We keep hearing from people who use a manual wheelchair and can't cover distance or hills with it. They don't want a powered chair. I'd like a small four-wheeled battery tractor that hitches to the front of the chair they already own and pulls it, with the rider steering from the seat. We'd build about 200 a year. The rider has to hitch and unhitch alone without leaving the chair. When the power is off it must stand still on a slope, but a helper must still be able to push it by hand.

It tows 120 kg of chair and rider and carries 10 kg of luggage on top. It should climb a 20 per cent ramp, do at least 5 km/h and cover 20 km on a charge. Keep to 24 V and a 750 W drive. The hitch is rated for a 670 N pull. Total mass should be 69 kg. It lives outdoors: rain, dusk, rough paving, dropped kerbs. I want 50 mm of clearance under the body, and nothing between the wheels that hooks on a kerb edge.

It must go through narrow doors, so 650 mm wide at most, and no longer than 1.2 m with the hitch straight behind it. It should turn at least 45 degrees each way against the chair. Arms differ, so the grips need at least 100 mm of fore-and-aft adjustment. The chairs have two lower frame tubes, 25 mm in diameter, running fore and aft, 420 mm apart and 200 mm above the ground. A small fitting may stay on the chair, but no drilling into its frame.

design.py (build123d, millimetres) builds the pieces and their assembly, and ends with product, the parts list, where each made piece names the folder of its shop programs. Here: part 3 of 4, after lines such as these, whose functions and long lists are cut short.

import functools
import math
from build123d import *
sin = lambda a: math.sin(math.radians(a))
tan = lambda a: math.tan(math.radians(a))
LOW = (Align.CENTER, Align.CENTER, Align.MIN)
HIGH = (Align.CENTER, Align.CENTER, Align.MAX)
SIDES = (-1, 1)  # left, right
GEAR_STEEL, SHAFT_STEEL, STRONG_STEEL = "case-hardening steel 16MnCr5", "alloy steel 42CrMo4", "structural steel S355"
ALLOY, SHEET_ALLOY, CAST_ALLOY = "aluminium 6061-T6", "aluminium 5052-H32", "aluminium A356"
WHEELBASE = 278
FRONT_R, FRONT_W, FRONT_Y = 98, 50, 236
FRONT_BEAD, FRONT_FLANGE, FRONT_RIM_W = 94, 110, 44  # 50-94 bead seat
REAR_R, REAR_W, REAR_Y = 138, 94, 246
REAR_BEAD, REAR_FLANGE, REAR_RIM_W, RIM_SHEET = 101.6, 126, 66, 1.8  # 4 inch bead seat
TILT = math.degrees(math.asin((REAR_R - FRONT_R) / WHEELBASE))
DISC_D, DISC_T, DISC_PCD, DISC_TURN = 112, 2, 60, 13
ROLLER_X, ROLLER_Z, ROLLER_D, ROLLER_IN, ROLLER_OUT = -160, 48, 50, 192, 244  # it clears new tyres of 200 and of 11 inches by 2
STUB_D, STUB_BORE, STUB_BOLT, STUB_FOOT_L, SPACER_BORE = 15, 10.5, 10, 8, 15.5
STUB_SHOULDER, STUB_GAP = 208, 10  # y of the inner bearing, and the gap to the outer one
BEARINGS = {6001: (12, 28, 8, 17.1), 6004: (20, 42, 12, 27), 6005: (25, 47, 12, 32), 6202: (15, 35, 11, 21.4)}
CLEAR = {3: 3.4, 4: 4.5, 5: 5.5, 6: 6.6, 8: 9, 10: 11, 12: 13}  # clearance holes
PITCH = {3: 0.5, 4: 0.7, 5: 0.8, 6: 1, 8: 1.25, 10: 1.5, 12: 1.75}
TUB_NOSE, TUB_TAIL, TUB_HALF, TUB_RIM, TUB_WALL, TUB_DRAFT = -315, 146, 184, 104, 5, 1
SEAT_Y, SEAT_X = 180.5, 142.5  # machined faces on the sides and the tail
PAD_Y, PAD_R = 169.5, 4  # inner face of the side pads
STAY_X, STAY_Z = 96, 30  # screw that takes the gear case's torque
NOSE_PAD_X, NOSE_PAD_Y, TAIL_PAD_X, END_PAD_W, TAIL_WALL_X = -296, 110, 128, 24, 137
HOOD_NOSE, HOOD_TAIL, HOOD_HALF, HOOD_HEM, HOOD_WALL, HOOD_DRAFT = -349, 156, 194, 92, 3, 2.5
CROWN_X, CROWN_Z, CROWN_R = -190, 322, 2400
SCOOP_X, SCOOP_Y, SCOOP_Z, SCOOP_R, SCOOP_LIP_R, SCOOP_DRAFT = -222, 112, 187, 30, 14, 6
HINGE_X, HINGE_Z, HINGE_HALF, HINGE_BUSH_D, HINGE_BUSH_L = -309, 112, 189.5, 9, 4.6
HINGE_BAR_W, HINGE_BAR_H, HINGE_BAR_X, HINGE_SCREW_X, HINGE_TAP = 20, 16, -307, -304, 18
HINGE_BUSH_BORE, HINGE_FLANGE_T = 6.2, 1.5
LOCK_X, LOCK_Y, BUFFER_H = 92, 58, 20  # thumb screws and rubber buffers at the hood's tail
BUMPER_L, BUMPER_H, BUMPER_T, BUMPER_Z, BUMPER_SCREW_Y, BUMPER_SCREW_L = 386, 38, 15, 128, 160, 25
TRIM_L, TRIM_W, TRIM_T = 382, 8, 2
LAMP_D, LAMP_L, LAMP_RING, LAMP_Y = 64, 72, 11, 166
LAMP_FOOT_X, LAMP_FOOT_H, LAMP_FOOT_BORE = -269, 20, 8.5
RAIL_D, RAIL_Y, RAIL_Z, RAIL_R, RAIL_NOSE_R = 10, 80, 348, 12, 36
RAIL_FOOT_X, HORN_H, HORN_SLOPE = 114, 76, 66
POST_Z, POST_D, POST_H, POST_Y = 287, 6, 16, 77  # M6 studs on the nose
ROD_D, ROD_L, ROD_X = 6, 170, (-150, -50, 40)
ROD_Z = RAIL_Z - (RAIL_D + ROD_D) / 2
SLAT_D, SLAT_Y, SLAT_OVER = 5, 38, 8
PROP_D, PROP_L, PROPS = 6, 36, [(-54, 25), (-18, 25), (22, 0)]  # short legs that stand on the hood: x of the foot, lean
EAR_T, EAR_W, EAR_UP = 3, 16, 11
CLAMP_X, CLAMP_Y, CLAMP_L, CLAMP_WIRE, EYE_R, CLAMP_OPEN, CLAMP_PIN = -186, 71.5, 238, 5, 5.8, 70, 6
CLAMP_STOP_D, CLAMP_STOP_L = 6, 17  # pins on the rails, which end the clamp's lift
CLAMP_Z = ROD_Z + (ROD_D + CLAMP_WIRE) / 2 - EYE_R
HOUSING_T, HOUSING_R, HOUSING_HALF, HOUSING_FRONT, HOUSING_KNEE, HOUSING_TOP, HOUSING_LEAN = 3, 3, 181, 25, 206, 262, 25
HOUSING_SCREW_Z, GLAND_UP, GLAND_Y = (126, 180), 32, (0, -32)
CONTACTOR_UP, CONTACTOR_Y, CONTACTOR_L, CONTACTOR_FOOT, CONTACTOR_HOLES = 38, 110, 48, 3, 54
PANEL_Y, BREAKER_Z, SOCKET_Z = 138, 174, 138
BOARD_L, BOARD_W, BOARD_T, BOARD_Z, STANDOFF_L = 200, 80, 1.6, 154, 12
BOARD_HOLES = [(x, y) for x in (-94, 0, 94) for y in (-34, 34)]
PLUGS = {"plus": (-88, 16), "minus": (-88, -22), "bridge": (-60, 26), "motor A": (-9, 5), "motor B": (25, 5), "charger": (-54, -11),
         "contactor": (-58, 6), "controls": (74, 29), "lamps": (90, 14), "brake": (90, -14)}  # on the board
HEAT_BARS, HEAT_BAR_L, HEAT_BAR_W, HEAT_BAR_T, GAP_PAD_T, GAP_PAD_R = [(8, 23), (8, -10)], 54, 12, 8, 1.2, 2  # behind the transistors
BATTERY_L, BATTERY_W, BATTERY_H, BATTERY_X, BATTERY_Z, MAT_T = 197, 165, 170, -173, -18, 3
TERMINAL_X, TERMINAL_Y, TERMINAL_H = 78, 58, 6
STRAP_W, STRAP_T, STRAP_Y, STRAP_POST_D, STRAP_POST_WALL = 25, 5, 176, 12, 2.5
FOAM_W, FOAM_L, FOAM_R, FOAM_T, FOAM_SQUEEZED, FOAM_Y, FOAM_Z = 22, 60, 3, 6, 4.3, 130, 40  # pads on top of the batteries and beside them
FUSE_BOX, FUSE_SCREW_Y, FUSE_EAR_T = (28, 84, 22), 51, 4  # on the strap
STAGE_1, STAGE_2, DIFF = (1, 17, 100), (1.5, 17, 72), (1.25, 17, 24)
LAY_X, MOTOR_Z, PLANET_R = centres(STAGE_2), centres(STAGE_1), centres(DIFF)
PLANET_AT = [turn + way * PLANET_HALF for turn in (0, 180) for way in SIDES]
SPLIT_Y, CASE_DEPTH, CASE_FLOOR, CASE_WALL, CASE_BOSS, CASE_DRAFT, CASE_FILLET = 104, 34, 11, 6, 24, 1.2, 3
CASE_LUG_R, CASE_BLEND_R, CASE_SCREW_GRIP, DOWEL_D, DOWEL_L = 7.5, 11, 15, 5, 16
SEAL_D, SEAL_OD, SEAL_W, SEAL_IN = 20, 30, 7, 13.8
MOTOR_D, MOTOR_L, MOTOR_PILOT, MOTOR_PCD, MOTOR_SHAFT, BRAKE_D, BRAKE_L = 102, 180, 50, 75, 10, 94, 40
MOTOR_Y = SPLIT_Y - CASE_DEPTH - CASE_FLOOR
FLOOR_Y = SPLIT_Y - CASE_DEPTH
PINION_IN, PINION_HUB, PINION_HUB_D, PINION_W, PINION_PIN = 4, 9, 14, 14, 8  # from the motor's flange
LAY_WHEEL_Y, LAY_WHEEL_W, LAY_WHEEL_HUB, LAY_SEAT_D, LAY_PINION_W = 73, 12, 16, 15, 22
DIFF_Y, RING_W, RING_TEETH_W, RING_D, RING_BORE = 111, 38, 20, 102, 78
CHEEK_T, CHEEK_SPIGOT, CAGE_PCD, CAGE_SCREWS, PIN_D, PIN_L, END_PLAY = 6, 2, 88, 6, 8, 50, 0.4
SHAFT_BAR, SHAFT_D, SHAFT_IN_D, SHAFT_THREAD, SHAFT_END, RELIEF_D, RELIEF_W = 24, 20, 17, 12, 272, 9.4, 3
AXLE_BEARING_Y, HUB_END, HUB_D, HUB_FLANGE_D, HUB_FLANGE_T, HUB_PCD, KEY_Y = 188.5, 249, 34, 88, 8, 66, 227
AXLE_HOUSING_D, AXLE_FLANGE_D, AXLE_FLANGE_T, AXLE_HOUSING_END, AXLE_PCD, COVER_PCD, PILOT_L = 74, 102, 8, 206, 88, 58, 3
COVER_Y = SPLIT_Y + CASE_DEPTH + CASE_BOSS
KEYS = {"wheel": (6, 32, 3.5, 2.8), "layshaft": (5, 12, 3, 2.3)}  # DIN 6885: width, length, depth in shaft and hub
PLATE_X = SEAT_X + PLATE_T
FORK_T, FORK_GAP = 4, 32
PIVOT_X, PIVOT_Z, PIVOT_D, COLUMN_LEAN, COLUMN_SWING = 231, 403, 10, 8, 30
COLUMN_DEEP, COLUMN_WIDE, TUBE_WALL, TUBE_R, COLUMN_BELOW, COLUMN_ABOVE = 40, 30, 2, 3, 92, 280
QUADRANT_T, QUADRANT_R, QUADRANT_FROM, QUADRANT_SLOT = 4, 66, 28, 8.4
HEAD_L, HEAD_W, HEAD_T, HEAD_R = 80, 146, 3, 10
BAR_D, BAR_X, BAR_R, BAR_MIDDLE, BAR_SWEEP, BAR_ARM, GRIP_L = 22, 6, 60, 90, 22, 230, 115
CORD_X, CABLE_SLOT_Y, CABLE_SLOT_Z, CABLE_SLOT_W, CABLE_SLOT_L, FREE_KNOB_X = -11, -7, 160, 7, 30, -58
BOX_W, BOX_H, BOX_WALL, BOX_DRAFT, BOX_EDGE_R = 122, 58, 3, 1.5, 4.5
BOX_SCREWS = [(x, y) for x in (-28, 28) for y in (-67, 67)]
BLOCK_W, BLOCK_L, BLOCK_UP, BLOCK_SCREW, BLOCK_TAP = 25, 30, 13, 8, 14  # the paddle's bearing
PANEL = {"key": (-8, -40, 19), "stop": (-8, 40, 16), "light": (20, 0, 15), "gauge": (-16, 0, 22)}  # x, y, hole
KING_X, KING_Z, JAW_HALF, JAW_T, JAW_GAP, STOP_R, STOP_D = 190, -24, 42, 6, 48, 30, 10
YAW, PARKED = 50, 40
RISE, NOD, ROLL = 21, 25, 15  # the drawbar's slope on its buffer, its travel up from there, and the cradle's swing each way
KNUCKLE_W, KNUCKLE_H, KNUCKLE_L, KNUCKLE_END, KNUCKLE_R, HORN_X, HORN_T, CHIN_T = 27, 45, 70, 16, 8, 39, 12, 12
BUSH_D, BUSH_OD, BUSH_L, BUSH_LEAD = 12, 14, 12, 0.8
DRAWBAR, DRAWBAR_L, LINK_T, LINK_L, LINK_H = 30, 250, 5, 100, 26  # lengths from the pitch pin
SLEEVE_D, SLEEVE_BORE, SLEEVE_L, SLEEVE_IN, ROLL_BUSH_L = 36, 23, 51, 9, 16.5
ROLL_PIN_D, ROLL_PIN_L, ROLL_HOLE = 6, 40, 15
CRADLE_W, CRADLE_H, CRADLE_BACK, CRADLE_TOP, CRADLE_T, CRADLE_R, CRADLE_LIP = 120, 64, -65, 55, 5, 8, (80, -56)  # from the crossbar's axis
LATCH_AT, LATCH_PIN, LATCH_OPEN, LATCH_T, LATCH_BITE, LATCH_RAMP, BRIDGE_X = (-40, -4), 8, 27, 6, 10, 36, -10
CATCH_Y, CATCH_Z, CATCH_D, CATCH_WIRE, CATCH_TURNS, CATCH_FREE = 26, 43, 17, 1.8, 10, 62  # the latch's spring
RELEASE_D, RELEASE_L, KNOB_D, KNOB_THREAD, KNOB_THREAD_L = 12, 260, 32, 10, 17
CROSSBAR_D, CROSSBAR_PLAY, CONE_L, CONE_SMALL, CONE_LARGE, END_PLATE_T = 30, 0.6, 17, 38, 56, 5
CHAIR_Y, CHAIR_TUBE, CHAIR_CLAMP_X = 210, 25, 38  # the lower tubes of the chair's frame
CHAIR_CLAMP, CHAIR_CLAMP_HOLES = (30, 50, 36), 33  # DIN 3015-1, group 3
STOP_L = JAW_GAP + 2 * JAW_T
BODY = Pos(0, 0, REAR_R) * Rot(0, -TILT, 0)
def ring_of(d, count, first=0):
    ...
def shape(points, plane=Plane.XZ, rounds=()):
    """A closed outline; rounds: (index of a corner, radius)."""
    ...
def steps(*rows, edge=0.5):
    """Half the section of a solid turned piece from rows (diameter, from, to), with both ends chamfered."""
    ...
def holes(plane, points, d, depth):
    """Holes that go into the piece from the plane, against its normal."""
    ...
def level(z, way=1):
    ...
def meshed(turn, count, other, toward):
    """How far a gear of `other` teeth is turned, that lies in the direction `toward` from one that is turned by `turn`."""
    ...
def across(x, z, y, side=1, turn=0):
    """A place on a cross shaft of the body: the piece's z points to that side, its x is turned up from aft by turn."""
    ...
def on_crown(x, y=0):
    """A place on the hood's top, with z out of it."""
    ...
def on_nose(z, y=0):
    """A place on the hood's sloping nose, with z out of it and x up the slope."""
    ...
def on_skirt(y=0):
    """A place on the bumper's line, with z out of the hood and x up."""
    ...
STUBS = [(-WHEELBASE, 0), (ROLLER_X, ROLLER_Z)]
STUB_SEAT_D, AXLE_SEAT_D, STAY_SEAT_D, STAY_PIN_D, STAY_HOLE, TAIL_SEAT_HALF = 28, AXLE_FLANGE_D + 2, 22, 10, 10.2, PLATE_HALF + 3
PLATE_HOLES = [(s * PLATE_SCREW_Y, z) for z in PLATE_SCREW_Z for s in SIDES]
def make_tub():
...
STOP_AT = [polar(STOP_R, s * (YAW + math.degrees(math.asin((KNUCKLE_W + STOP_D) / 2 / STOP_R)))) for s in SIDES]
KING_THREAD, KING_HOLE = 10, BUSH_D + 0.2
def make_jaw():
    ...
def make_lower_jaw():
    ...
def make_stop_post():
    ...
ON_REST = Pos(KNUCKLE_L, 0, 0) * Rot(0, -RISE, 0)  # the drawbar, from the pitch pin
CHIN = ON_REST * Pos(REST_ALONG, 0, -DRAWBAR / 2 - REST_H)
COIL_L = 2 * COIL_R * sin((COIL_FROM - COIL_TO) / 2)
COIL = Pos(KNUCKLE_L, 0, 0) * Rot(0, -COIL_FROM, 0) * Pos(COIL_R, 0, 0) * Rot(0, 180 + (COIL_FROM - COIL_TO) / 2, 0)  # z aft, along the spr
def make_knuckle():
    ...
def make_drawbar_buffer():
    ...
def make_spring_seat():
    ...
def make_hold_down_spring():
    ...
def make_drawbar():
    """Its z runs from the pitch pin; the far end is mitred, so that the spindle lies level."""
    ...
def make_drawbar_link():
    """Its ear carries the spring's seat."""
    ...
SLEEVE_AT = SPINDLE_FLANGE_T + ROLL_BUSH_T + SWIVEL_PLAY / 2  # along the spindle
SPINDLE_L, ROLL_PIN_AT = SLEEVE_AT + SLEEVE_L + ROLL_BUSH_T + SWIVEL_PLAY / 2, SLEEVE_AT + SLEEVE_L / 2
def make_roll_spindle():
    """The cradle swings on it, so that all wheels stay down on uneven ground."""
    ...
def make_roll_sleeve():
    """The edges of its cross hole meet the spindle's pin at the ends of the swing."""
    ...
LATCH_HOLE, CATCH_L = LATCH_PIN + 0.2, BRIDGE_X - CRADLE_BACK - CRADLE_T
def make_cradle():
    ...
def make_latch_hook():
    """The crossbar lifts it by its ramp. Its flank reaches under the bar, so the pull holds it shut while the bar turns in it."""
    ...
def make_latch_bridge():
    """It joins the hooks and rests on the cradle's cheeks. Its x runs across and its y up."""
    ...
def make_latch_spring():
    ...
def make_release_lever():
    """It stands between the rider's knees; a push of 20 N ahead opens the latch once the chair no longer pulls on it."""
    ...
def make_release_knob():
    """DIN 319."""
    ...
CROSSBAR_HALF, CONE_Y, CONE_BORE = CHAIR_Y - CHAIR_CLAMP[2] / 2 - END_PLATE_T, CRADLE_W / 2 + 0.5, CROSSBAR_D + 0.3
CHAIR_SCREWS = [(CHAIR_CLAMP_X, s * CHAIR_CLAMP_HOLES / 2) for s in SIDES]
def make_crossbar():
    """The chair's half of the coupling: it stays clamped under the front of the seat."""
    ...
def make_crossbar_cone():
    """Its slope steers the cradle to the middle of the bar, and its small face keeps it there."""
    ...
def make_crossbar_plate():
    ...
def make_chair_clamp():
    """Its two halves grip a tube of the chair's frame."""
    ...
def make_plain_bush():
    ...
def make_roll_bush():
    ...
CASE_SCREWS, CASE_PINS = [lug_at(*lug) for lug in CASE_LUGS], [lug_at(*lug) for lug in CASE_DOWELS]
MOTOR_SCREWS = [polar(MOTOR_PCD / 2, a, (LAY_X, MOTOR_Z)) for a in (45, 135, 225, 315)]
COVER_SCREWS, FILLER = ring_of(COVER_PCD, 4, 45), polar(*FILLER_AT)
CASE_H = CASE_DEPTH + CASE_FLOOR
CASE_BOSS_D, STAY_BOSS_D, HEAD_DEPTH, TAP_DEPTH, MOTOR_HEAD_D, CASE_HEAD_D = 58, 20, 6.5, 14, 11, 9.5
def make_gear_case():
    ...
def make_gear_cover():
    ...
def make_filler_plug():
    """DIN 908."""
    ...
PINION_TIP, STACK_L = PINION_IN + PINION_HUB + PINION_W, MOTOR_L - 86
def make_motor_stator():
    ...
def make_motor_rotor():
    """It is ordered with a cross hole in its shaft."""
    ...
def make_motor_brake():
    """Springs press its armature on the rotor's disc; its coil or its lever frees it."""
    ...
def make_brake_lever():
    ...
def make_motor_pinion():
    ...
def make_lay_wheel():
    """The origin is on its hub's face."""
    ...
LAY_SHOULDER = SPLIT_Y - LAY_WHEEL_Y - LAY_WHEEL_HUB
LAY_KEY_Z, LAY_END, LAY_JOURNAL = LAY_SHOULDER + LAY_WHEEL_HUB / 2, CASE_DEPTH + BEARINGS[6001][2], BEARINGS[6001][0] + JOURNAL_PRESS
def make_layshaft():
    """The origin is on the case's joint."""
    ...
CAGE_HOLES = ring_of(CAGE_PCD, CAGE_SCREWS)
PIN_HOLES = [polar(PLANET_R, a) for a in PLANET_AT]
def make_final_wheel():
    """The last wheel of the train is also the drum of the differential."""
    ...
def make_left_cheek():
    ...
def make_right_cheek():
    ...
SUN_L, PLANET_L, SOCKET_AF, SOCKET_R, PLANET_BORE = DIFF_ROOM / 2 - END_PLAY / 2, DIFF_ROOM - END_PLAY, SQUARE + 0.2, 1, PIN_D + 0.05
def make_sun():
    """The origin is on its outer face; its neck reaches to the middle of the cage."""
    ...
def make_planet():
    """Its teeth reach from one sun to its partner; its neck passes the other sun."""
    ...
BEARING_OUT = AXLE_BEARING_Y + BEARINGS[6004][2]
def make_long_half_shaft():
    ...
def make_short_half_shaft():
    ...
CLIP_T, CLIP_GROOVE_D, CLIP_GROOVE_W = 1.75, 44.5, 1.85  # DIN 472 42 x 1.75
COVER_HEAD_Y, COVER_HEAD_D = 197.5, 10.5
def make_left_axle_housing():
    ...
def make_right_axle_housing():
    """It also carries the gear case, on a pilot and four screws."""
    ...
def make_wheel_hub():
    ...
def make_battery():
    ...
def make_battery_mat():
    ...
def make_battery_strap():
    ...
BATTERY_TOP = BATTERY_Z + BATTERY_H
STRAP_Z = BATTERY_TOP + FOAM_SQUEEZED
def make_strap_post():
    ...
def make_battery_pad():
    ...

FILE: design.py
LUG_T, LUG_L = 1, 28


def make_cable_lug():
    with BuildPart() as lug:
        with BuildSketch():
            Circle(6)
            Rectangle(16, 6, align=(Align.MIN, Align.CENTER))
            Circle(3.2, mode=Mode.SUBTRACT)
        extrude(amount=LUG_T)
        with BuildSketch(Plane.YZ.offset(14)), Locations((0, 3.6)):
            Circle(3.6)
            Circle(2.6, mode=Mode.SUBTRACT)
        extrude(amount=LUG_L - 14)
    return lug.part


def make_pole_boot():
    """It is pushed down over the pole, and its skirt covers the lug."""
    with BuildPart() as boot:
        revolve(shape([(0, 1 - TERMINAL_H), (10, 1 - TERMINAL_H), (10, 10), (0, 10)], rounds=[(2, 2)]), Axis.Z)
        with Locations((0, 0, 1 - TERMINAL_H)):
            Box(LUG_L + 6, 12, TERMINAL_H + 8.5, align=(Align.MIN, Align.CENTER, Align.MIN))
            Box(LUG_L + 6, 8, TERMINAL_H + 6.5, align=(Align.MIN, Align.CENTER, Align.MIN), mode=Mode.SUBTRACT)
        revolve(steps((15.7, -TERMINAL_H, 8), edge=0), Axis.Z, mode=Mode.SUBTRACT)
    return boot.part


def make_link_fuse():
    with BuildPart() as holder:
        with BuildSketch():
            SlotCenterToCenter(2 * FUSE_SCREW_Y, 14, rotation=90)
        extrude(amount=FUSE_EAR_T)
        Box(*FUSE_BOX, align=LOW)
        fillet(holder.edges().group_by(Axis.Z)[-1], 4)
        holes(level(FUSE_EAR_T), [(0, s * FUSE_SCREW_Y) for s in SIDES], CLEAR[4], FUSE_EAR_T)
    return holder.part


CONTACTOR_STUDS = [(0, s * 10) for s in SIDES]


def make_contactor():
    """The origin is under its foot."""
    with BuildPart() as contactor:
        with BuildSketch():
            RectangleRounded(36, CONTACTOR_HOLES + 12, 5)
        extrude(amount=CONTACTOR_FOOT)
        with BuildSketch():
            RectangleRounded(36, 38, 8)
        extrude(amount=CONTACTOR_L)
        with Locations(*[(*at, CONTACTOR_L) for at in CONTACTOR_STUDS]):
            Cylinder(7, 10, align=LOW)  # shrouded M6 studs
        holes(level(CONTACTOR_FOOT), [(0, s * CONTACTOR_HOLES / 2) for s in SIDES], CLEAR[4], CONTACTOR_FOOT)
    return contactor.part


def make_heat_bar():
    """It leads the transistors' heat from the back of the board into the housing's wall."""
    with BuildPart() as bar:
        Box(HEAT_BAR_L, HEAT_BAR_W, HEAT_BAR_T, align=LOW)
    return bar.part


def make_gap_pad():
    """It insulates, and is squeezed by a sixth."""
    with BuildPart() as pad:
        with BuildSketch():
            RectangleRounded(HEAT_BAR_L, HEAT_BAR_W, GAP_PAD_R)
        extrude(amount=GAP_PAD_T)
    return pad.part


GLAND_L, THUMB_L = 25, 12


def make_breaker():
    """The origin is on the panel's outer face."""
    with BuildPart() as breaker:
        with Locations((0, 0, -HOUSING_T)):
            Box(18, 36, 34, align=HIGH)
        revolve(steps((12, -HOUSING_T - 1, 7), (7, 7, 12)), Axis.Z)
        with Locations(*[(0, s * 11, -HOUSING_T - 34) for s in SIDES]):
            Box(10, 10, 8, align=HIGH)  # screw terminals
    return breaker.part


def make_charging_socket():
    with BuildPart() as socket:
        revolve(steps((16, -HOUSING_T - 10, -HOUSING_T - 2.5), (19, -HOUSING_T - 2.5, -HOUSING_T), (16, -HOUSING_T, 8.5)), Axis.Z)
        holes(level(8.5), [(0, 0)], 13.2, 2)
        holes(level(8.5), ring_of(7.6, 3), 2, 10)  # its live contacts lie deep in the insulator
    return socket.part


def make_cable_gland():
    with BuildPart() as gland:
        add(hexagon(19, 3.5))
        revolve(shape([(0, -8), (8, -8), (8, 1), (7.6, 1), (7.6, 5.5), (10.6, 5.5), (10.6, 19), (7.6, GLAND_L), (0, GLAND_L)]), Axis.Z)
        Hole(3.6)
    return gland.part


def make_buffer():
    with BuildPart() as buffer:
        revolve(steps((6, -18, 0), (20, 0, BUFFER_H)), Axis.Z)
        holes(level(BUFFER_H), [(0, 0)], 6, 9)
    return buffer.part


def make_thumb_screw():
    with BuildPart() as screw:
        revolve(steps((6, -THUMB_L, 0), (16, 0, 3), (24, 3, 9)), Axis.Z)
        with Locations((0, 0, 6)), PolarLocations(12.6, 16):
            Cylinder(1.4, 6, mode=Mode.SUBTRACT)
    return screw.part


def make_controller_board():
    with BuildPart() as board:
        with BuildSketch():
            RectangleRounded(BOARD_L, BOARD_W, 3)
        extrude(amount=BOARD_T)
        holes(level(BOARD_T), BOARD_HOLES, 3.2, BOARD_T)
    return board.part


# ---------------------------------------------------------------- standard parts

AF = {4: 7, 5: 8, 6: 10, 8: 13, 10: 16, 12: 18}


def hexagon(af, height):
    with BuildPart() as body:
        with BuildSketch():
            RegularPolygon(af / 2, 6, major_radius=False)
        extrude(amount=height)
        revolve(steps((af * 1.16, 0, height), edge=af * 0.08), Axis.Z, mode=Mode.INTERSECT)
    return body.part


def screw(standard, d, length):
    head = {"ISO4762": (1.5 * d + 1, d), "ISO7380": ({5: 9.5, 6: 10.5, 8: 14}.get(d), 0.55 * d), "ISO7045": ({3: 5.6, 4: 8}.get(d), 0.78 * d)}
    with BuildPart() as body:
        revolve(shape([(0, -length), (d / 2 - 0.5, -length), (d / 2, 0.5 - length), (d / 2, 0), (0, 0)]), Axis.Z)
        if standard == "ISO4017":
            add(hexagon(AF[d], 0.66 * d))
            return body.part
        if standard == "ISO10642":
            top = 0
            Cone(d / 2, 1.12 * d, 0.62 * d, align=HIGH)
        else:
            across_head, top = head[standard]
            edge = 0.1 * d if standard == "ISO4762" else 0.8 * top
            revolve(shape([(0, 0), (across_head / 2, 0), (across_head / 2, top), (0, top)], rounds=[(2, edge)]), Axis.Z)
        with BuildSketch(level(top)):
            if standard == "ISO7045":
                Rectangle(0.9 * d, 0.2 * d)
                Rectangle(0.2 * d, 0.9 * d)
            else:
                RegularPolygon((0.4 if standard == "ISO4762" else 0.31) * d, 6, major_radius=False)
        extrude(amount=-0.4 * d, mode=Mode.SUBTRACT)
    return body.part


def set_screw(d, length):
    """ISO 4026."""
    with BuildPart() as body:
        revolve(steps((d, -length, 0), edge=0.12 * d), Axis.Z)
        with BuildSketch():
            RegularPolygon(d / 4, 6, major_radius=False)
        extrude(amount=-0.6 * d, mode=Mode.SUBTRACT)
    return body.part


def shoulder_screw(d, length, thread, thread_l):
    """ISO 7379."""
    with BuildPart() as body:
        revolve(steps((thread, -length - thread_l, -length - 3), (thread - 2, -length - 3, -length), (d - 0.02, -length, 0), ({8: 13, 10: 16, 12: 18}[d], 0, d / 2 + 2)), Axis.Z)
        with BuildSketch(level(d / 2 + 2)):
            RegularPolygon(d / 4, 6, major_radius=False)
        extrude(amount=-0.4 * d, mode=Mode.SUBTRACT)
    return body.part


def lock_nut(d):
    """ISO 7040."""
    steel, whole = {4: (3.2, 5), 6: (5.2, 7), 8: (6.8, 9.2), 10: (8.4, 11.4), 12: (10.8, 14.4)}[d]
    with BuildPart() as nut:
        add(hexagon(AF[d], steel))
        revolve(steps((0.93 * AF[d], 1, whole), edge=0.07 * AF[d]), Axis.Z)
        Hole(d / 2)
    return nut.part


def make_post_nut():
    """ISO 4032."""
    with BuildPart() as nut:
        add(hexagon(AF[POST_D], 5.2))
        Hole(POST_D / 2)
    return nut.part


def make_bumper_screw():
    """Slotted, with a mushroom head."""
    with BuildPart() as body:
        revolve(steps((4, -BUMPER_SCREW_L, 0.5), edge=0.4), Axis.Z)
        revolve(shape([(0, 0), (5, 0), (5, 0.6), (2, 2.2), (0, 2.2)], rounds=[(3, 6)]), Axis.Z)
        with Locations((0, 0, 0.9)):
            Box(1.2, 10, 2, align=LOW, mode=Mode.SUBTRACT)
    return body.part


def make_dome_nut():
    with BuildPart() as nut:
        add(hexagon(AF[6], 4.8))
        revolve(shape([(0, 1), (4.75, 1), (4.75, 12), (0, 12)], rounds=[(2, 4.7)]), Axis.Z)
        Cylinder(3, 7.2, align=LOW, mode=Mode.SUBTRACT)
    return nut.part


def ring(inside, outside, height):
    with BuildPart() as body:
        Cylinder(outside / 2, height, align=LOW)
        Hole(inside / 2)
    return body.part


def pin(d, length):
    with BuildPart() as body:
        revolve(steps((d, 0, length), edge=0.1 * d), Axis.Z)
    return body.part


def inner_ring(number):
    d, od, width, shoulder = BEARINGS[number]
    return ring(d, shoulder, width)


def outer_ring(number):
    """With the balls and both seals."""
    d, od, width, shoulder = BEARINGS[number]
    with BuildPart() as body:
        add(ring(shoulder + 0.1, od, width))
        for face in (level(width), level(0, -1)):
            holes(face, [(0, 0)], od - (shoulder - d) * 0.8, 0.3)
    return body.part


def key(name):
    """It lies along z, with its underside on x = 0."""
    width, length, _, _ = KEYS[name]
    with BuildPart() as body:
        with BuildSketch(Plane((0, 0, 0), x_dir=(0, 0, 1), z_dir=(1, 0, 0))):
            SlotOverall(length, width)
        extrude(amount=width)
    return body.part


def make_shaft_seal():
    """DIN 3760; its open side, at +z, faces the grease."""
    r, out, w = SEAL_D / 2, (SEAL_OD + 0.2) / 2, SEAL_W  # its rubber jacket is oversize
    with BuildPart() as seal:
        revolve(shape([(out - 0.5, 0), (out, 0.7), (out, w), (out - 1.6, w), (out - 1.8, 2), (r + 2.1, 2), (r + 2.6, 6.6), (r + 1.6, 6.6), (r - 0.03, 5), (r + 1.4, 2), (r + 1.5, 0)]), Axis.Z)
    return seal.part


def make_circlip():
    r = CLIP_GROOVE_D / 2
    with BuildPart() as clip:
        with BuildSketch():
            Circle(r)
            with Locations((0, -0.8)):
                Circle(r - 3.3, mode=Mode.SUBTRACT)
            with Locations(*[(s * 6, 3.9 - r) for s in SIDES]):
                Circle(2.7)
                Circle(1.25, mode=Mode.SUBTRACT)
            Rectangle(7, 2 * r, align=(Align.CENTER, Align.MAX), mode=Mode.SUBTRACT)
            Circle(r, mode=Mode.INTERSECT)
        extrude(amount=CLIP_T)
    return clip.part


def make_paddle_insert():
    with BuildPart() as insert:
        Cylinder(INSERT_HOLE / 2, INSERT_L, align=HIGH)
        Hole(2)
    return insert.part


def make_clinch_nut():
    with BuildPart() as nut:
        revolve(steps((CLINCH_HOLE, -0.9, 0), (11, 0, 4), edge=0), Axis.Z)
        Hole(3)
    return nut.part


# ---------------------------------------------------------------- places

def spot(place):
    """Where a place, or a point of the body's frame, lies in the room."""
    place = place if isinstance(place, Location) else BODY * Pos(*place)
    return [round(v, 3) for v in place.position]


def way(x, y, z, frame=BODY):
    """A direction of the frame, as it points in the room."""
    return [round(v, 6) for v in ((frame * Pos(x, y, z)).position - frame.position).normalized()]


def on_wall(x, y, z, side=1):
    """A place on a cross wall of the body, with z aft (1) or ahead (-1)."""
    return BODY * Pos(x, y, z) * Rot(0, 90 * side, 0)


def on_leg(x, lean, side):
    foot = on_crown(x)
    lift = PROP_D / 2 * abs(sin(lean + foot.orientation.Y)) + 0.1
    return Pos(foot.position.X, side * (RAIL_Y + (RAIL_D + PROP_D) / 2), foot.position.Z + lift) * Rot(0, -lean, 0) * Pos(0, 0, PROP_L / 2)


FLIP = Rot(180, 0, 0)
UP, DOWN, AFT, AHEAD, LEFT, RIGHT = way(0, 0, 1), way(0, 0, -1), way(1, 0, 0), way(-1, 0, 0), [0, -1, 0], [0, 1, 0]
OUT = {-1: LEFT, 1: RIGHT}

# How far each gear stands turned, so that all of them mesh
LEFT_TURN = -TILT
LAY_TURN = meshed(0, STAGE_2[2], STAGE_2[1], 0)
MOTOR_TURN = meshed(LAY_TURN, STAGE_1[2], STAGE_1[1], 90)
PLANET_TURNS = [meshed(LEFT_TURN, DIFF[2], DIFF[1], PLANET_AT[0])]
PLANET_TURNS.append(meshed(PLANET_TURNS[0], DIFF[1], DIFF[1], 90))
PLANET_TURNS += [turn + 180 for turn in PLANET_TURNS]
WHEEL_TURN = {-1: LEFT_TURN, 1: meshed(PLANET_TURNS[1], DIFF[1], DIFF[2], PLANET_AT[1] + 180) % (360 / DIFF[2])}

axle = lambda side, y: across(0, 0, side * y, side, WHEEL_TURN[side])
front = lambda side, y: across(-WHEELBASE, 0, side * y, side, DISC_TURN - TILT)
stubs = lambda y: [across(x, z, s * y, s) for x, z in STUBS for s in SIDES]  # front wheels, then rollers
CASE = across(0, 0, SPLIT_Y, -1)
MOTOR, ROTOR = across(LAY_X, MOTOR_Z, MOTOR_Y, -1), across(LAY_X, MOTOR_Z, MOTOR_Y, -1, MOTOR_TURN)
LAYSHAFT = across(LAY_X, 0, SPLIT_Y, -1, LAY_TURN)
CHEEKS = {s: across(0, 0, DIFF_Y + s * RING_W / 2, s) for s in SIDES}
PLANETS = [across(*at, DIFF_Y + s * PLANET_L / 2, -s, turn) for at, s, turn in zip(PIN_HOLES, SIDES * 2, PLANET_TURNS)]
CAGE_BEARINGS, LAY_BEARINGS = [[across(x, 0, SPLIT_Y + s * CASE_DEPTH, s) for s in SIDES] for x in (0, LAY_X)]
STUB_BEARINGS = stubs(STUB_SHOULDER) + stubs(STUB_END - BEARINGS[6202][2])
LAMPS = [BODY * Pos(LAMP_FOOT_X, s * LAMP_Y, SCOOP_Z + LAMP_FOOT_H) for s in SIDES]
POSTS = [BODY * on_nose(POST_Z, s * POST_Y) for s in SIDES]
UNDER_POSTS = [place * Pos(0, 0, -HOOD_WALL) * FLIP for place in POSTS]
UNDER_RAILS = [BODY * on_crown(RAIL_FOOT_X, s * RAIL_Y) * Pos(0, 0, -UNDER_DOUBLER + DOUBLER_FOOT_X**2 / 2 / CROWN_R) * FLIP for s in SIDES]
CLAMP = BODY * Pos(CLAMP_X, 0, CLAMP_Z)
BATTERIES = [BODY * Pos(BATTERY_X, s * BATTERY_W / 2, BATTERY_Z) * Rot(0, 0, 90 + 90 * s) for s in SIDES]
SIDE_FOAM = [BODY * Pos(ROLLER_X, s * (PAD_Y - (TUB_RIM + 2 - FOAM_Z) * tan(TUB_DRAFT)), FOAM_Z) * Rot(s * (90 - TUB_DRAFT), 0, 0) for s in SIDES]

TOP_FOAM = [BODY * Pos(ROLLER_X, s * FOAM_Y, STRAP_Z) * FLIP for s in SIDES]
POLE_Y, POLE_Z = BATTERY_W / 2 - TERMINAL_Y, BATTERY_TOP + TERMINAL_H
POLES = [BODY * Pos(BATTERY_X + end * TERMINAL_X, s * POLE_Y, POLE_Z) for end in SIDES for s in SIDES]
BOARD = BODY * Plane((SEAT_X - STANDOFF_L, 0, BOARD_Z), x_dir=(0, -1, 0), z_dir=(-1, 0, 0)).location
BREAKER, SOCKET = on_wall(SEAT_X, PANEL_Y, BREAKER_Z), on_wall(SEAT_X, PANEL_Y, SOCKET_Z)
GLANDS, CONTACTOR = [on_slope(GLAND_UP, y) for y in GLAND_Y], BODY * on_slope(CONTACTOR_UP, CONTACTOR_Y) * Pos(0, 0, -HOUSING_T) * FLIP
FUSE = BODY * Pos(ROLLER_X, 0, STRAP_Z + STRAP_T)
BRAKE, FREEWHEEL = MOTOR * Pos(0, 0, MOTOR_L), BODY * BOX * Pos(FREE_KNOB_X, 0, 0)
BLOCK = BODY * THROTTLE * Pos(0, 0, BLOCK_AT)
CONTROLS = {name: BODY * BOX * Pos(x, y, BOX_H) for name, (x, y, d) in PANEL.items()}
HANDLEBAR = BODY * COLUMN * Pos(BAR_X, 0, BAR_Z)
GRIPS = [HANDLEBAR * Pos(0, s * BAR_MIDDLE / 2, 0) * Rot(0, 0, -s * BAR_SWEEP) * Rot(-90 * s, 0, 0) * Pos(0, 0, BAR_ARM) for s in SIDES]
PADDLE_SCREW = BODY * THROTTLE * Pos(0, 0, PADDLE_GAP + PADDLE_HUB / 2) * Rot(0, -90, 0)
FORK_OUT = FORK_GAP / 2 + FORK_T
KNUCKLE = BODY * KING * Rot(0, 0, PARKED)
DRAWBAR_AT, HOLD_DOWN = KNUCKLE * ON_REST, KNUCKLE * COIL
SPINDLE = DRAWBAR_AT * Pos(DRAWBAR_L, 0, 0) * Rot(0, RISE + 90, 0)
CRADLE = SPINDLE * Pos(0, 0, SLEEVE_AT + SLEEVE_L - SLEEVE_IN - CRADLE_BACK) * Rot(0, -90, 0)
sideways = lambda place, y, side: place * Pos(0, side * y, 0) * Rot(-90 * side, 0, 0)  # z points to that side
LATCH = CRADLE * Pos(LATCH_AT[0], 0, LATCH_AT[1])
CATCH = CRADLE * Pos(CRADLE_BACK + CRADLE_T, CATCH_Y, CATCH_Z) * Rot(0, 90, 0)
RELEASE = CRADLE * Pos(BRIDGE_X + LATCH_T + RELEASE_D / 2, 0, CRADLE_H / 2)
LATCH_GRIP = CRADLE_T + LATCH_T + 1  # the shoulder of its pin
UNDER_JAW = BODY * KING * Pos(0, 0, -STOP_L / 2) * FLIP
WASHERS = {4: (4.3, 9, 0.8), 6: (6.4, 12, 1.6), 8: (8.4, 16, 1.6), 10: (10.5, 20, 2)}  # ISO 7089
END_WASHER, HUB_WASHER, POST_WASHER, POLE_WASHER, FILLER_RING = (10.5, 25, 4), (13, 30, 6), (6.4, 18, 1.6), (6.4, 12, 0.5), (10.2, 13.5, 1)
HOOD_OPEN = 75


if __name__ == "__main__":
    washer = {d: ring(*sizes) for d, sizes in WASHERS.items()}
    thick = {d: sizes[2] for d, sizes in WASHERS.items()}
    inner, outer = {n: inner_ring(n) for n in BEARINGS}, {n: outer_ring(n) for n in BEARINGS}
    screw, lock_nut = functools.cache(screw), functools.cache(lock_nut)
    sun, planet, seal, hub, circlip = make_sun(), make_planet(), make_shaft_seal(), make_wheel_hub(), make_circlip()
    rear_tyre, rear_tube, rear_rim = make_rear_tyre(), make_rear_tube(), make_rear_rim()
    front_tyre, front_tube, front_rim, disc = make_front_tyre(), make_front_tube(), make_front_rim(), make_front_disc()
    stub, spacer, roller, end_washer = make_stub_axle(), make_bearing_spacer(), make_roller(), ring(*END_WASHER)
    hub_washer, post_washer, clamp_stop = ring(*HUB_WASHER), ring(*POST_WASHER), make_clamp_stop()
    boot, heat_bar, gap_pad, gland, buffer, thumb_screw = make_pole_boot(), make_heat_bar(), make_gap_pad(), make_cable_gland(), make_buffer(), make_thumb_screw()
    bowl, lens, bulb, foot, hinge_bush = make_lamp_bowl(), make_lamp_lens(), make_lamp_bulb(), make_lamp_foot(), make_hinge_bush()
    rail, rod, slat, leg, ear = make_rail(), make_rack_rod(), make_rack_slat(), make_rack_leg(), make_rack_ear()
    bracket, post, post_nut, dome_nut, bumper_screw = make_rack_bracket(), make_rack_post(), make_post_nut(), make_dome_nut(), make_bumper_screw()
    battery, lug, clinch_nut, standoff = make_battery(), make_cable_lug(), make_clinch_nut(), ring(3, STANDOFF_HOLE, STANDOFF_L)
    battery_pad, strap_post, pole_washer = make_battery_pad(), make_strap_post(), ring(*POLE_WASHER)
    fork_cheek, clamp_spacer, grip, stop_post = make_fork_cheek(), make_clamp_spacer(), make_grip(), make_stop_post()
    spring_seat, roll_bush, hook, latch_pin = make_spring_seat(), make_roll_bush(), make_latch_hook(), shoulder_screw(LATCH_PIN, LATCH_GRIP, 6, 11)
    cone, end_plate, chair_clamp = make_crossbar_cone(), make_crossbar_plate(), make_chair_clamp()
    bush, link, planet_pin, dowel, wheel_key = make_plain_bush(), make_drawbar_link(), pin(PIN_D, PIN_L), pin(DOWEL_D, DOWEL_L), key("wheel")

    assembly = Compound(children=[
        BODY * make_tub(),  # Tub-1
        CASE * make_gear_case(),  # Gear case-1
        CASE * make_gear_cover(),  # Gear cover-1
        *[CASE * Pos(*at, -DOWEL_L / 2) * dowel for at in CASE_PINS],  # Case dowel
        *[across(*at, SPLIT_Y + CASE_SCREW_GRIP) * screw("ISO4762", 5, 25) for at in CASE_SCREWS],  # Case screw
        *[across(0, 0, SPLIT_Y + s * (CASE_DEPTH + SEAL_IN + SEAL_W), -s) * seal for s in SIDES],  # Shaft seal
        CASE * Pos(*FILLER, CASE_H) * ring(*FILLER_RING),  # Filler ring-1
        CASE * Pos(*FILLER, CASE_H + FILLER_RING[2]) * make_filler_plug(),  # Filler plug-1
        MOTOR * make_motor_stator(),  # Motor stator-1
        ROTOR * make_motor_rotor(),  # Motor rotor-1
        BRAKE * make_motor_brake(),  # Motor brake-1
        BRAKE * make_brake_lever(),  # Brake lever-1
        *[across(*at, FLOOR_Y - HEAD_DEPTH) * screw("ISO4762", 6, 16) for at in MOTOR_SCREWS],  # Motor screw
        ROTOR * Pos(0, 0, -PINION_TIP) * make_motor_pinion(),  # Motor pinion-1
        ROTOR * Pos(-7, 0, -PINION_PIN) * Rot(0, 90, 0) * ring(1.8, 3, 14),  # Pinion pin-1
        LAYSHAFT * make_layshaft(),  # Layshaft-1
        LAYSHAFT * Pos(LAY_SEAT_D / 2 - KEYS["layshaft"][2], 0, LAY_KEY_Z) * key("layshaft"),  # Layshaft key-1
        LAYSHAFT * Pos(0, 0, LAY_SHOULDER) * make_lay_wheel(),  # Lay wheel-1
        *[place * inner[6001] for place in LAY_BEARINGS],  # Layshaft bearing inner
        *[place * outer[6001] for place in LAY_BEARINGS],  # Layshaft bearing outer
        across(0, 0, DIFF_Y, -1) * make_final_wheel(),  # Final wheel-1
        CHEEKS[-1] * make_left_cheek(),  # Left cheek-1
        CHEEKS[1] * make_right_cheek(),  # Right cheek-1
        *[CHEEKS[-1] * Pos(*at, CHEEK_T) * screw("ISO10642", 5, 50) for at in CAGE_HOLES],  # Cage screw
        *[across(*at, DIFF_Y - PIN_L / 2) * planet_pin for at in PIN_HOLES],  # Planet pin
        *[place * planet for place in PLANETS],  # Planet
        *[across(0, 0, DIFF_Y + s * (SUN_L + END_PLAY / 4), -s, WHEEL_TURN[s]) * sun for s in SIDES],  # Sun
        *[place * inner[6005] for place in CAGE_BEARINGS],  # Cage bearing inner
        *[place * outer[6005] for place in CAGE_BEARINGS],  # Cage bearing outer
        across(0, 0, 0, -1) * make_left_axle_housing(),  # Left axle housing-1
        across(0, 0, 0, 1) * make_right_axle_housing(),  # Right axle housing-1
        *[across(*at, s * (SEAT_Y + AXLE_FLANGE_T), s) * screw("ISO4762", 6, 20) for s in SIDES for at in ring_of(AXLE_PCD, 6)],  # Flange screw
        *[across(*at, COVER_HEAD_Y) * screw("ISO4762", 6, 45) for at in COVER_SCREWS],  # Cover screw
        across(STAY_X, STAY_Z, COVER_Y + 20) * shoulder_screw(STAY_PIN_D, 20, 8, 13),  # Torque stay-1
        axle(-1, 0) * make_long_half_shaft(),  # Long half shaft-1
        axle(1, 0) * make_short_half_shaft(),  # Short half shaft-1
        *[axle(s, AXLE_BEARING_Y) * inner[6004] for s in SIDES],  # Axle bearing inner
        *[axle(s, AXLE_BEARING_Y) * outer[6004] for s in SIDES],  # Axle bearing outer
        *[axle(s, BEARING_OUT) * circlip for s in SIDES],  # Circlip
        *[axle(s, KEY_Y) * Pos(SHAFT_D / 2 - KEYS["wheel"][2], 0, 0) * wheel_key for s in SIDES],  # Wheel key
        *[axle(s, BEARING_OUT) * hub for s in SIDES],  # Wheel hub
        *[axle(s, HUB_END) * hub_washer for s in SIDES],  # Hub washer
        *[axle(s, HUB_END + HUB_WASHER[2]) * lock_nut(12) for s in SIDES],  # Hub nut
        *[axle(s, REAR_Y) * rear_rim for s in SIDES],  # Rear rim
        *[axle(s, REAR_Y) * Rot(0, 0, VALVE_TURN) * rear_tube for s in SIDES],  # Rear tube
        *[axle(s, REAR_Y) * rear_tyre for s in SIDES],  # Rear tyre
        *[axle(s, REAR_Y + RIM_SHEET) * Pos(*at) * screw("ISO4017", 8, 12) for s in SIDES for at in ring_of(HUB_PCD, 4)],  # Rim bolt
        *[place * stub for place in stubs(SEAT_Y)],  # Stub axle
        *[place * inner[6202] for place in STUB_BEARINGS],  # Wheel bearing inner
        *[place * outer[6202] for place in STUB_BEARINGS],  # Wheel bearing outer
        *[place * spacer for place in stubs(STUB_SHOULDER + BEARINGS[6202][2])],  # Bearing spacer
        *[place * end_washer for place in stubs(STUB_END)],  # End washer
        *[place * screw("ISO4017", STUB_BOLT, 75) for place in stubs(STUB_END + END_WASHER[2])],  # Stub bolt
        *[front(s, FRONT_Y) * front_rim for s in SIDES],  # Front rim
        *[front(s, FRONT_Y) * front_tube for s in SIDES],  # Front tube
        *[front(s, FRONT_Y) * front_tyre for s in SIDES],  # Front tyre
        *[front(s, FRONT_Y + FRONT_RIM_W / 2) * disc for s in SIDES],  # Front disc
        *[front(s, FRONT_Y + FRONT_RIM_W / 2 + DISC_T) * Pos(*at) * washer[6] for s in SIDES for at in ring_of(DISC_PCD, 4)],  # Disc washer
        *[front(s, FRONT_Y + FRONT_RIM_W / 2 + DISC_T + thick[6]) * Pos(*at) * screw("ISO4017", 6, 20) for s in SIDES for at in ring_of(DISC_PCD, 4)],  # Disc bolt
        *[across(ROLLER_X, ROLLER_Z, s * ROLLER_IN, s) * roller for s in SIDES],  # Roller
        BODY * Pos(BATTERY_X, 0, BATTERY_Z - MAT_T) * make_battery_mat(),  # Battery mat-1
        *[place * battery for place in BATTERIES],  # Battery
        *[place * battery_pad for place in SIDE_FOAM + TOP_FOAM],  # Battery pad
        *[BODY * Pos(ROLLER_X, s * STRAP_Y, TUB_RIM) * strap_post for s in SIDES],  # Strap post
        BODY * Pos(ROLLER_X, 0, STRAP_Z) * make_battery_strap(),  # Battery strap-1
        *[BODY * Pos(ROLLER_X, s * STRAP_Y, STRAP_Z + STRAP_T) * screw("ISO4762", 6, 70) for s in SIDES],  # Strap screw
        *[place * lug for place in POLES],  # Cable lug
        *[place * Pos(0, 0, LUG_T) * pole_washer for place in POLES],  # Pole washer
        *[place * Pos(0, 0, LUG_T + POLE_WASHER[2]) * screw("ISO4017", 6, 10) for place in POLES],  # Pole bolt
        *[place * boot for place in POLES],  # Pole boot
        FUSE * make_link_fuse(),  # Link fuse-1
        *[FUSE * Pos(0, s * FUSE_SCREW_Y, FUSE_EAR_T) * screw("ISO7045", 4, 10) for s in SIDES],  # Fuse screw
        BODY * make_rear_housing(),  # Rear housing-1
        *[on_wall(SEAT_X - HOUSING_T, *at, -1) * clinch_nut for at in PLATE_TOP_HOLES],  # Clinch nut
        *[BOARD * Pos(*at, -STANDOFF_L) * standoff for at in BOARD_HOLES],  # Standoff
        *[BOARD * Pos(*at, HOUSING_T - STANDOFF_L) * heat_bar for at in HEAT_BARS],  # Heat bar
        *[BOARD * Pos(*at, HOUSING_T - STANDOFF_L + HEAT_BAR_T) * gap_pad for at in HEAT_BARS],  # Gap pad
        BOARD * make_controller_board(),  # Controller board-1
        *[BOARD * Pos(*at, BOARD_T) * screw("ISO7045", 3, 6) for at in BOARD_HOLES],  # Board screw
        BREAKER * make_breaker(),  # Breaker-1
        BREAKER * panel_nut(12, 14, 2),  # Breaker nut-1
        SOCKET * make_charging_socket(),  # Charging socket-1
        SOCKET * panel_nut(16, 19, 2.5),  # Socket nut-1
        CONTACTOR * make_contactor(),  # Contactor-1
        *[CONTACTOR * Pos(0, s * CONTACTOR_HOLES / 2, -HOUSING_T) * FLIP * screw("ISO7045", 4, 16) for s in SIDES],  # Contactor screw
        *[CONTACTOR * Pos(0, s * CONTACTOR_HOLES / 2, CONTACTOR_FOOT) * lock_nut(4) for s in SIDES],  # Contactor nut
        *[BODY * place * gland for place in GLANDS],  # Cable gland
        *[BODY * place * Pos(0, 0, -HOUSING_T) * FLIP * panel_nut(16, 19, 3) for place in GLANDS],  # Gland nut
        *[BODY * DECK * Pos(0, s * LOCK_Y, 0) * buffer for s in SIDES],  # Buffer
        *[BODY * DECK * Pos(0, s * LOCK_Y, -HOUSING_T) * FLIP * lock_nut(6) for s in SIDES],  # Buffer nut
        BODY * Plane.YZ.offset(SEAT_X).location * make_upright_plate(),  # Upright plate-1
        *[on_wall(PLATE_X, *at) * screw("ISO4762", 8, 16) for at in PLATE_HOLES],  # Plate screw
        *[on_wall(PLATE_X, *at) * screw("ISO4762", 6, 12) for at in PLATE_TOP_HOLES],  # Housing screw
        *[across(0, 0, y, -1) * fork_cheek for y in (-FORK_GAP / 2, FORK_OUT)],  # Fork cheek
        BODY * WEB * make_fork_web(),  # Fork web-1
        BODY * KING * Pos(0, 0, JAW_GAP / 2) * make_jaw(),  # Jaw-1
        BODY * KING * Pos(0, 0, -STOP_L / 2) * make_lower_jaw(),  # Lower jaw-1
        *[BODY * KING * Pos(*at) * stop_post for at in STOP_AT],  # Stop post
        across(*CLAMP_BOLT, -FORK_OUT, -1) * panel_nut(8, 14, WELD_NUT_H),  # Weld nut-1
        across(*CLAMP_BOLT, -FORK_OUT - WELD_NUT_H, -1) * screw("ISO4017", 8, 60),  # Clamp bolt-1
        *[across(*CLAMP_BOLT, s * QUADRANT_T / 2, s) * clamp_spacer for s in SIDES],  # Clamp spacer
        across(*CLAMP_BOLT, FORK_OUT) * washer[8],  # Lever washer-1
        across(*CLAMP_BOLT, FORK_OUT + thick[8]) * make_lever_insert(),  # Lever insert-1
        across(*CLAMP_BOLT, FORK_OUT + thick[8], 1, -100) * make_clamping_lever(),  # Clamping lever-1
        across(PIVOT_X, PIVOT_Z, -FORK_OUT, -1) * shoulder_screw(PIVOT_D, 40, 8, 13),  # Pivot screw-1
        across(PIVOT_X, PIVOT_Z, FORK_OUT) * washer[8],  # Pivot washer-1
        across(PIVOT_X, PIVOT_Z, FORK_OUT + thick[8]) * lock_nut(8),  # Pivot nut-1
        BODY * COLUMN * make_column(),  # Column-1
        BODY * COLUMN * Pos(0, QUADRANT_T / 2, 0) * Rot(90, 0, 0) * make_quadrant(),  # Quadrant-1
        BODY * COLUMN * Pos(0, 0, COLUMN_ABOVE) * make_head_plate(),  # Head plate-1
        BODY * BOX * Pos(CORD_X, 0, 0) * Rot(0, 0, 180) * make_cord_grip(),  # Cord grip-1
        FREEWHEEL * make_freewheel_guide(),  # Freewheel guide-1
        FREEWHEEL * make_freewheel_knob(),  # Freewheel knob-1
        FREEWHEEL * Pos(0, 0, -HEAD_T) * FLIP * panel_nut(FREE_THREAD, 14, 3),  # Freewheel nut-1
        HANDLEBAR * make_handlebar(),  # Handlebar-1
        *[place * grip for place in GRIPS],  # Grip
        BODY * BOX * make_control_box(),  # Control box-1
        *[BODY * BOX * Pos(*at, BOX_WALL) * screw("ISO4762", 3, 6) for at in BOX_SCREWS],  # Box screw
        CONTROLS["key"] * make_key_switch(),  # Key switch-1
        CONTROLS["key"] * Pos(0, 0, -BOX_WALL) * FLIP * panel_nut(19, 22, 3),  # Key switch nut-1
        CONTROLS["stop"] * make_stop_button(),  # Stop button-1
        CONTROLS["stop"] * Pos(0, 0, -BOX_WALL) * FLIP * panel_nut(16, 19, 2.5),  # Stop button nut-1
        CONTROLS["light"] * make_light_switch(),  # Light switch-1
        CONTROLS["gauge"] * make_charge_gauge(),  # Charge gauge-1
        CONTROLS["gauge"] * Pos(0, 0, -BOX_WALL) * FLIP * panel_nut(22, 25, 3),  # Gauge nut-1
        BODY * THROTTLE * make_throttle_body(),  # Throttle body-1
        BODY * THROTTLE * make_throttle_shaft(),  # Throttle shaft-1
        BODY * THROTTLE * panel_nut(POT_HOLE, 12, 2),  # Throttle nut-1
        BODY * THROTTLE * Pos(0, 0, PADDLE_GAP) * make_paddle(),  # Paddle-1
        PADDLE_SCREW * Pos(0, 0, PADDLE_HUB_R - 0.5) * make_paddle_insert(),  # Paddle insert-1
        PADDLE_SCREW * Pos(0, 0, POT_FLAT + 12) * set_screw(4, 12),  # Paddle screw-1
        BODY * THROTTLE * Pos(0, 0, PADDLE_GAP) * make_paddle_shaft(),  # Paddle shaft-1
        BLOCK * make_throttle_block(),  # Throttle block-1
        *[BLOCK * Rot(90 - 90 * s, 0, 0) * Pos(0, 0, BLOCK_L / 2) * bush for s in SIDES],  # Paddle bush
        *[BODY * BOX * Pos(*at, -HEAD_T) * FLIP * screw("ISO4762", 5, 12) for at in BLOCK_SCREWS],  # Block screw
        KNUCKLE * make_knuckle(),  # Knuckle-1
        *[KNUCKLE * Rot(90 - 90 * s, 0, 0) * Pos(0, 0, KNUCKLE_H / 2) * bush for s in SIDES],  # King bush
        *[sideways(DRAWBAR_AT, KNUCKLE_W / 2, s) * bush for s in SIDES],  # Pitch bush
        KNUCKLE * CHIN * make_drawbar_buffer(),  # Drawbar buffer-1
        BODY * KING * Pos(0, 0, STOP_L / 2) * shoulder_screw(BUSH_D, STOP_L, KING_THREAD, 16),  # King pin-1
        UNDER_JAW * washer[10],  # King washer-1
        UNDER_JAW * Pos(0, 0, thick[10]) * lock_nut(10),  # King nut-1
        DRAWBAR_AT * Rot(0, 90, 0) * make_drawbar(),  # Drawbar-1
        *[sideways(DRAWBAR_AT, y, -1) * link for y in (DRAWBAR / 2, -DRAWBAR / 2 - LINK_T)],  # Drawbar link
        sideways(DRAWBAR_AT, DRAWBAR / 2 + LINK_T, -1) * shoulder_screw(BUSH_D, DRAWBAR + 2 * LINK_T, KING_THREAD, 16),  # Pitch pin-1
        sideways(DRAWBAR_AT, DRAWBAR / 2 + LINK_T, 1) * washer[10],  # Pitch washer-1
        sideways(DRAWBAR_AT, DRAWBAR / 2 + LINK_T + thick[10], 1) * lock_nut(10),  # Pitch nut-1
        *[place * spring_seat for place in (HOLD_DOWN, HOLD_DOWN * Pos(0, 0, COIL_L) * FLIP)],  # Spring seat
        HOLD_DOWN * make_hold_down_spring(),  # Hold-down spring-1
        SPINDLE * make_roll_spindle(),  # Roll spindle-1
        sideways(SPINDLE * Pos(0, 0, ROLL_PIN_AT), -ROLL_PIN_L / 2, 1) * ring(3.6, ROLL_PIN_D, ROLL_PIN_L),  # Roll pin-1
        SPINDLE * Pos(0, 0, SPINDLE_L) * hub_washer,  # Spindle washer-1
        SPINDLE * Pos(0, 0, SPINDLE_L + HUB_WASHER[2]) * lock_nut(12),  # Spindle nut-1
        SPINDLE * Pos(0, 0, SLEEVE_AT) * make_roll_sleeve(),  # Roll sleeve-1
        *[SPINDLE * Pos(0, 0, ROLL_PIN_AT) * Rot(90 - 90 * s, 0, 0) * Pos(0, 0, SLEEVE_L / 2) * roll_bush for s in SIDES],  # Roll bush
        CRADLE * make_cradle(),  # Cradle-1
        *[sideways(CRADLE, s * (CRADLE_W - CRADLE_T - LATCH_GRIP) / 2 - LATCH_T / 2, -1) * hook for s in (1, -1)],  # Latch hook
        CRADLE * Plane.YZ.offset(BRIDGE_X).location * make_latch_bridge(),  # Latch bridge-1
        *[sideways(LATCH, CRADLE_W / 2, s) * latch_pin for s in SIDES],  # Latch pin
        *[sideways(LATCH, CRADLE_W / 2 - LATCH_GRIP, s) * FLIP * washer[6] for s in SIDES],  # Latch washer
        *[sideways(LATCH, CRADLE_W / 2 - LATCH_GRIP - thick[6], s) * FLIP * lock_nut(6) for s in SIDES],  # Latch nut
        CATCH * make_latch_spring(),  # Latch spring-1
        *[place * screw("ISO4762", 8, 10) for place in (CATCH, CATCH * Pos(0, 0, CATCH_L) * FLIP)],  # Spring screw
        RELEASE * make_release_lever(),  # Release lever-1
        RELEASE * Pos(0, 0, RELEASE_L) * make_release_knob(),  # Release knob-1
        sideways(CRADLE, 0, 1) * make_crossbar(),  # Crossbar-1
        *[sideways(CRADLE, CONE_Y, s) * cone for s in SIDES],  # Crossbar cone
        *[sideways(CRADLE, CROSSBAR_HALF, s) * end_plate for s in SIDES],  # Crossbar plate
        *[sideways(CRADLE, CROSSBAR_HALF + END_PLATE_T, s) * Pos(CHAIR_CLAMP_X, 0, 0) * chair_clamp for s in SIDES],  # Chair clamp
        *[sideways(CRADLE, CHAIR_Y + CHAIR_CLAMP[2] / 2, s) * Pos(*at) * screw("ISO4762", 6, 45) for s in SIDES for at in CHAIR_SCREWS],  # Chair screw
        BODY * Pos(HINGE_BAR_X, 0, HINGE_Z) * make_hinge_bar(),  # Hinge bar-1
        *[BODY * Pos(HINGE_SCREW_X, s * NOSE_PAD_Y, TUB_RIM + HINGE_BAR_H) * screw("ISO4762", 6, 30) for s in SIDES],  # Hinge bar screw
        *[across(HINGE_X, HINGE_Z, s * (HINGE_HALF + HINGE_BUSH_L), -s) * hinge_bush for s in SIDES],  # Hinge bush
        *[across(HINGE_X, HINGE_Z, s * (HINGE_HALF + HINGE_BUSH_L + HINGE_FLANGE_T), s) * screw("ISO7380", 6, 20) for s in SIDES],  # Hinge screw
        BODY * make_hood(),  # Hood-1
        BODY * on_crown(LOCK_X) * Pos(0, 0, -UNDER_DOUBLER) * make_hood_doubler(),  # Hood doubler-1
        *[BODY * on_crown(LOCK_X, s * LOCK_Y) * thumb_screw for s in SIDES],  # Thumb screw
        BODY * on_skirt() * make_bumper(),  # Bumper-1

        BODY * on_skirt() * Pos(0, 0, BUMPER_T - TRIM_T) * make_bumper_trim(),  # Bumper trim-1
        *[BODY * on_skirt(s * BUMPER_SCREW_Y) * Pos(0, 0, BUMPER_T) * bumper_screw for s in SIDES],  # Bumper screw
        *[BODY * on_skirt(s * BUMPER_SCREW_Y) * Pos(0, 0, -HOOD_WALL) * FLIP * washer[4] for s in SIDES],  # Bumper washer
        *[BODY * on_skirt(s * BUMPER_SCREW_Y) * Pos(0, 0, -HOOD_WALL - thick[4]) * FLIP * lock_nut(4) for s in SIDES],  # Bumper nut
        *[place * bowl for place in LAMPS],  # Lamp bowl
        *[place * LAMP_AXIS * lens for place in LAMPS],  # Lamp lens
        *[place * LAMP_AXIS * bulb for place in LAMPS],  # Lamp bulb
        *[place * Pos(0, 0, -LAMP_FOOT_H) * foot for place in LAMPS],  # Lamp foot
        *[place * Pos(0, 0, -LAMP_FOOT_H - HOOD_WALL) * FLIP * washer[8] for place in LAMPS],  # Lamp washer
        *[place * Pos(0, 0, -LAMP_FOOT_H - HOOD_WALL - thick[8]) * FLIP * lock_nut(8) for place in LAMPS],  # Lamp nut
        *[BODY * Pos(0, s * RAIL_Y, 0) * rail for s in SIDES],  # Rail
        *[BODY * place * rod for place in ROD_PLACES],  # Rack rod
        *[BODY * Pos((ROD_X[0] + ROD_X[-1]) / 2, s * SLAT_Y, ROD_Z + (ROD_D + SLAT_D) / 2) * Rot(0, 90, 0) * slat for s in SIDES],  # Rack slat
        *[BODY * on_leg(x, lean, s) * leg for s in SIDES for x, lean in PROPS],  # Rack leg
        *[across(CLAMP_X, CLAMP_Z, y, -1) * ear for y in (-EAR_Y, EAR_Y + EAR_T)],  # Rack ear
        *[BODY * Pos(0, s * RAIL_Y, 0) * BRACKET * bracket for s in SIDES],  # Rack bracket
        *[place * post for place in POSTS],  # Rack post
        *[place * post_washer for place in POSTS + UNDER_POSTS],  # Post washer
        *[place * Pos(0, 0, POST_WASHER[2]) * post_nut for place in POSTS],  # Post nut
        *[place * Pos(0, 0, POST_WASHER[2]) * lock_nut(POST_D) for place in UNDER_POSTS],  # Post lock nut
        *[place * screw("ISO7380", 6, 20) for place in UNDER_RAILS],  # Rail screw
        *[across(CLAMP_STOP_X, CLAMP_STOP_Z, s * (EAR_Y - CLAMP_STOP_L / 2)) * clamp_stop for s in SIDES],  # Clamp stop
        CLAMP * Rot(90, 0, 0) * make_clamp_pin(),  # Clamp pin-1
        *[across(CLAMP_X, CLAMP_Z, s * (EAR_Y + EAR_T), s) * dome_nut for s in SIDES],  # Dome nut
        CLAMP * make_clamp_bow(),  # Clamp bow-1
        CLAMP * make_clamp_handle(),  # Clamp handle-1
        CLAMP * make_left_clamp_spring(),  # Left clamp spring-1
        CLAMP * make_right_clamp_spring(),  # Right clamp spring-1
    ])

    # ------------------------------------------------------------ the product

    def n(name, *numbers):
        """Names of copies."""
        return [f"{name}-{k}" for k in numbers or (1,)]

    def every(name, count):
        return n(name, *range(1, count + 1))

    def each(names, k=1):
        return [f"{name}-{k}" for name in names.split(", ")]

    def both(names):
        return each(names) + each(names, 2)

    def made(name, material, finish, **more):
        return {name: {"folder": name.lower().replace(" ", "_").replace("-", "_"), "material": material, "finish": finish, **more}}

    def bought(name, sold_as, finish=None, material=None, grams=None, threads=None, **more):
        given = {"bought": sold_as, "finish": finish, "material": material, "grams": grams, "threads": threads, **more}
        return {name: {word: value for word, value in given.items() if value is not None}}

    def thread(male, d, z0, z1, at=(0, 0), pitch=None):
        return {"male": male, "d": d, "pitch": pitch or PITCH[d], "from": [*at, z0], "to": [*at, z1]}

    def shoulder(name, d, length, m, m_length, grams):
        return bought(name, f"ISO 7379 socket shoulder bolt, {d} x {length} with M{m}, class 12.9, zinc flake", ZINC, "alloy steel 12.9", grams, [thread(True, m, -length - 3, -length - m_length)])

    def thin_nut(name, d, pitch, height):
        return bought(name, f"thin panel nut M{d}x{pitch}", "nickel", "brass", None, [thread(False, d, 0, height, pitch=pitch)])

    def put(copies, towards=UP, travel=60):
        return {"put": [copies] if isinstance(copies, str) else copies, "from": towards, "travel": travel}

    def first(copies):
        return {"put": [copies] if isinstance(copies, str) else copies}

    def group(name, *steps):
        return {"group": name, "steps": list(steps)}

    def hinge(name, on, moves, at, axis=RIGHT, **more):
        return {"name": name, "type": "hinge", "on": on, "moves": moves, "at": spot(at), "axis": axis, **more}

    def gears(follows, drive, ratio, *between):
        return {"follows": follows, "drive": drive, "ratio": ratio, "between": list(between)}

    def cable(d, colour, *points):
        """points: (body, point, direction), both in the body's frame."""
        return {"d": d, "finish": f"{colour} rubber", "through": [[body, spot(at), way(*heading)] for body, at, heading in points]}

    def local(place):
        return tuple((BODY.inverse() * place).position)

    def plug(name, height=4):
        return local(BOARD * Pos(*PLUGS[name], BOARD_T + height))

    GREY, PALE, BLACK, ZINC, YELLOW_ZINC = "#8d918c paint", "#c9c9c2 paint", "black paint", "zinc steel", "#b9a765 zinc steel"
    MOTOR_NAME = "permanent-magnet DC motor 24 V 750 W 2800 rpm, IP44, with 5 Nm spring brake, release lever and release switch"
    FRONT_WHEEL = "pneumatic wheel 200 x 50, ribbed, with tube and plastic rim for two bearings"
    REAR_WHEEL = "pneumatic wheel 11 x 4.00-4, ribbed road tread of soft rubber, with tube and one-piece welded steel rim"
    HEADLAMP = "headlamp 64 mm with fluted lens and bulb 24 V 10 W, on a hollow M8 stud"
    POT = "throttle potentiometer 5 k, spring return to centre, 20 degrees each way"
    LEVER = "tapped clamping lever M8, lever 78 mm, zinc"
    PULL_CABLE = "push-pull control cable with twist-lock knob, stroke 20 mm, for a 10 mm hole"
    BUSH, LINED = "flanged composite bush 12 x 14 x 12, flange 20", "mild steel strip with sintered bronze and PTFE lining"
    SIDE_NAMES = {-1: "left", 1: "right"}
    NUMBER = {-1: 1, 1: 2}
    HALF_SHAFT = {-1: "Long half shaft-1", 1: "Short half shaft-1"}
    AXLE_HOUSING = {-1: "Left axle housing-1", 1: "Right axle housing-1"}
    four = lambda name, side: n(name, *range(3 + 2 * side, 7 + 2 * side))
    bearing = lambda name, k: [f"{name} bearing inner-{k}", f"{name} bearing outer-{k}"]
    FREE_WHEELS = [("left front wheel", "Front rim-1"), ("right front wheel", "Front rim-2"), ("left roller", "Roller-1"), ("right roller", "Roller-2")]

    pieces = {
        **made("Tub", CAST_ALLOY, GREY),
        **made("Gear case", CAST_ALLOY, "aluminium"),
        **made("Gear cover", CAST_ALLOY, "aluminium"),
        **made("Motor pinion", GEAR_STEEL, "steel"),
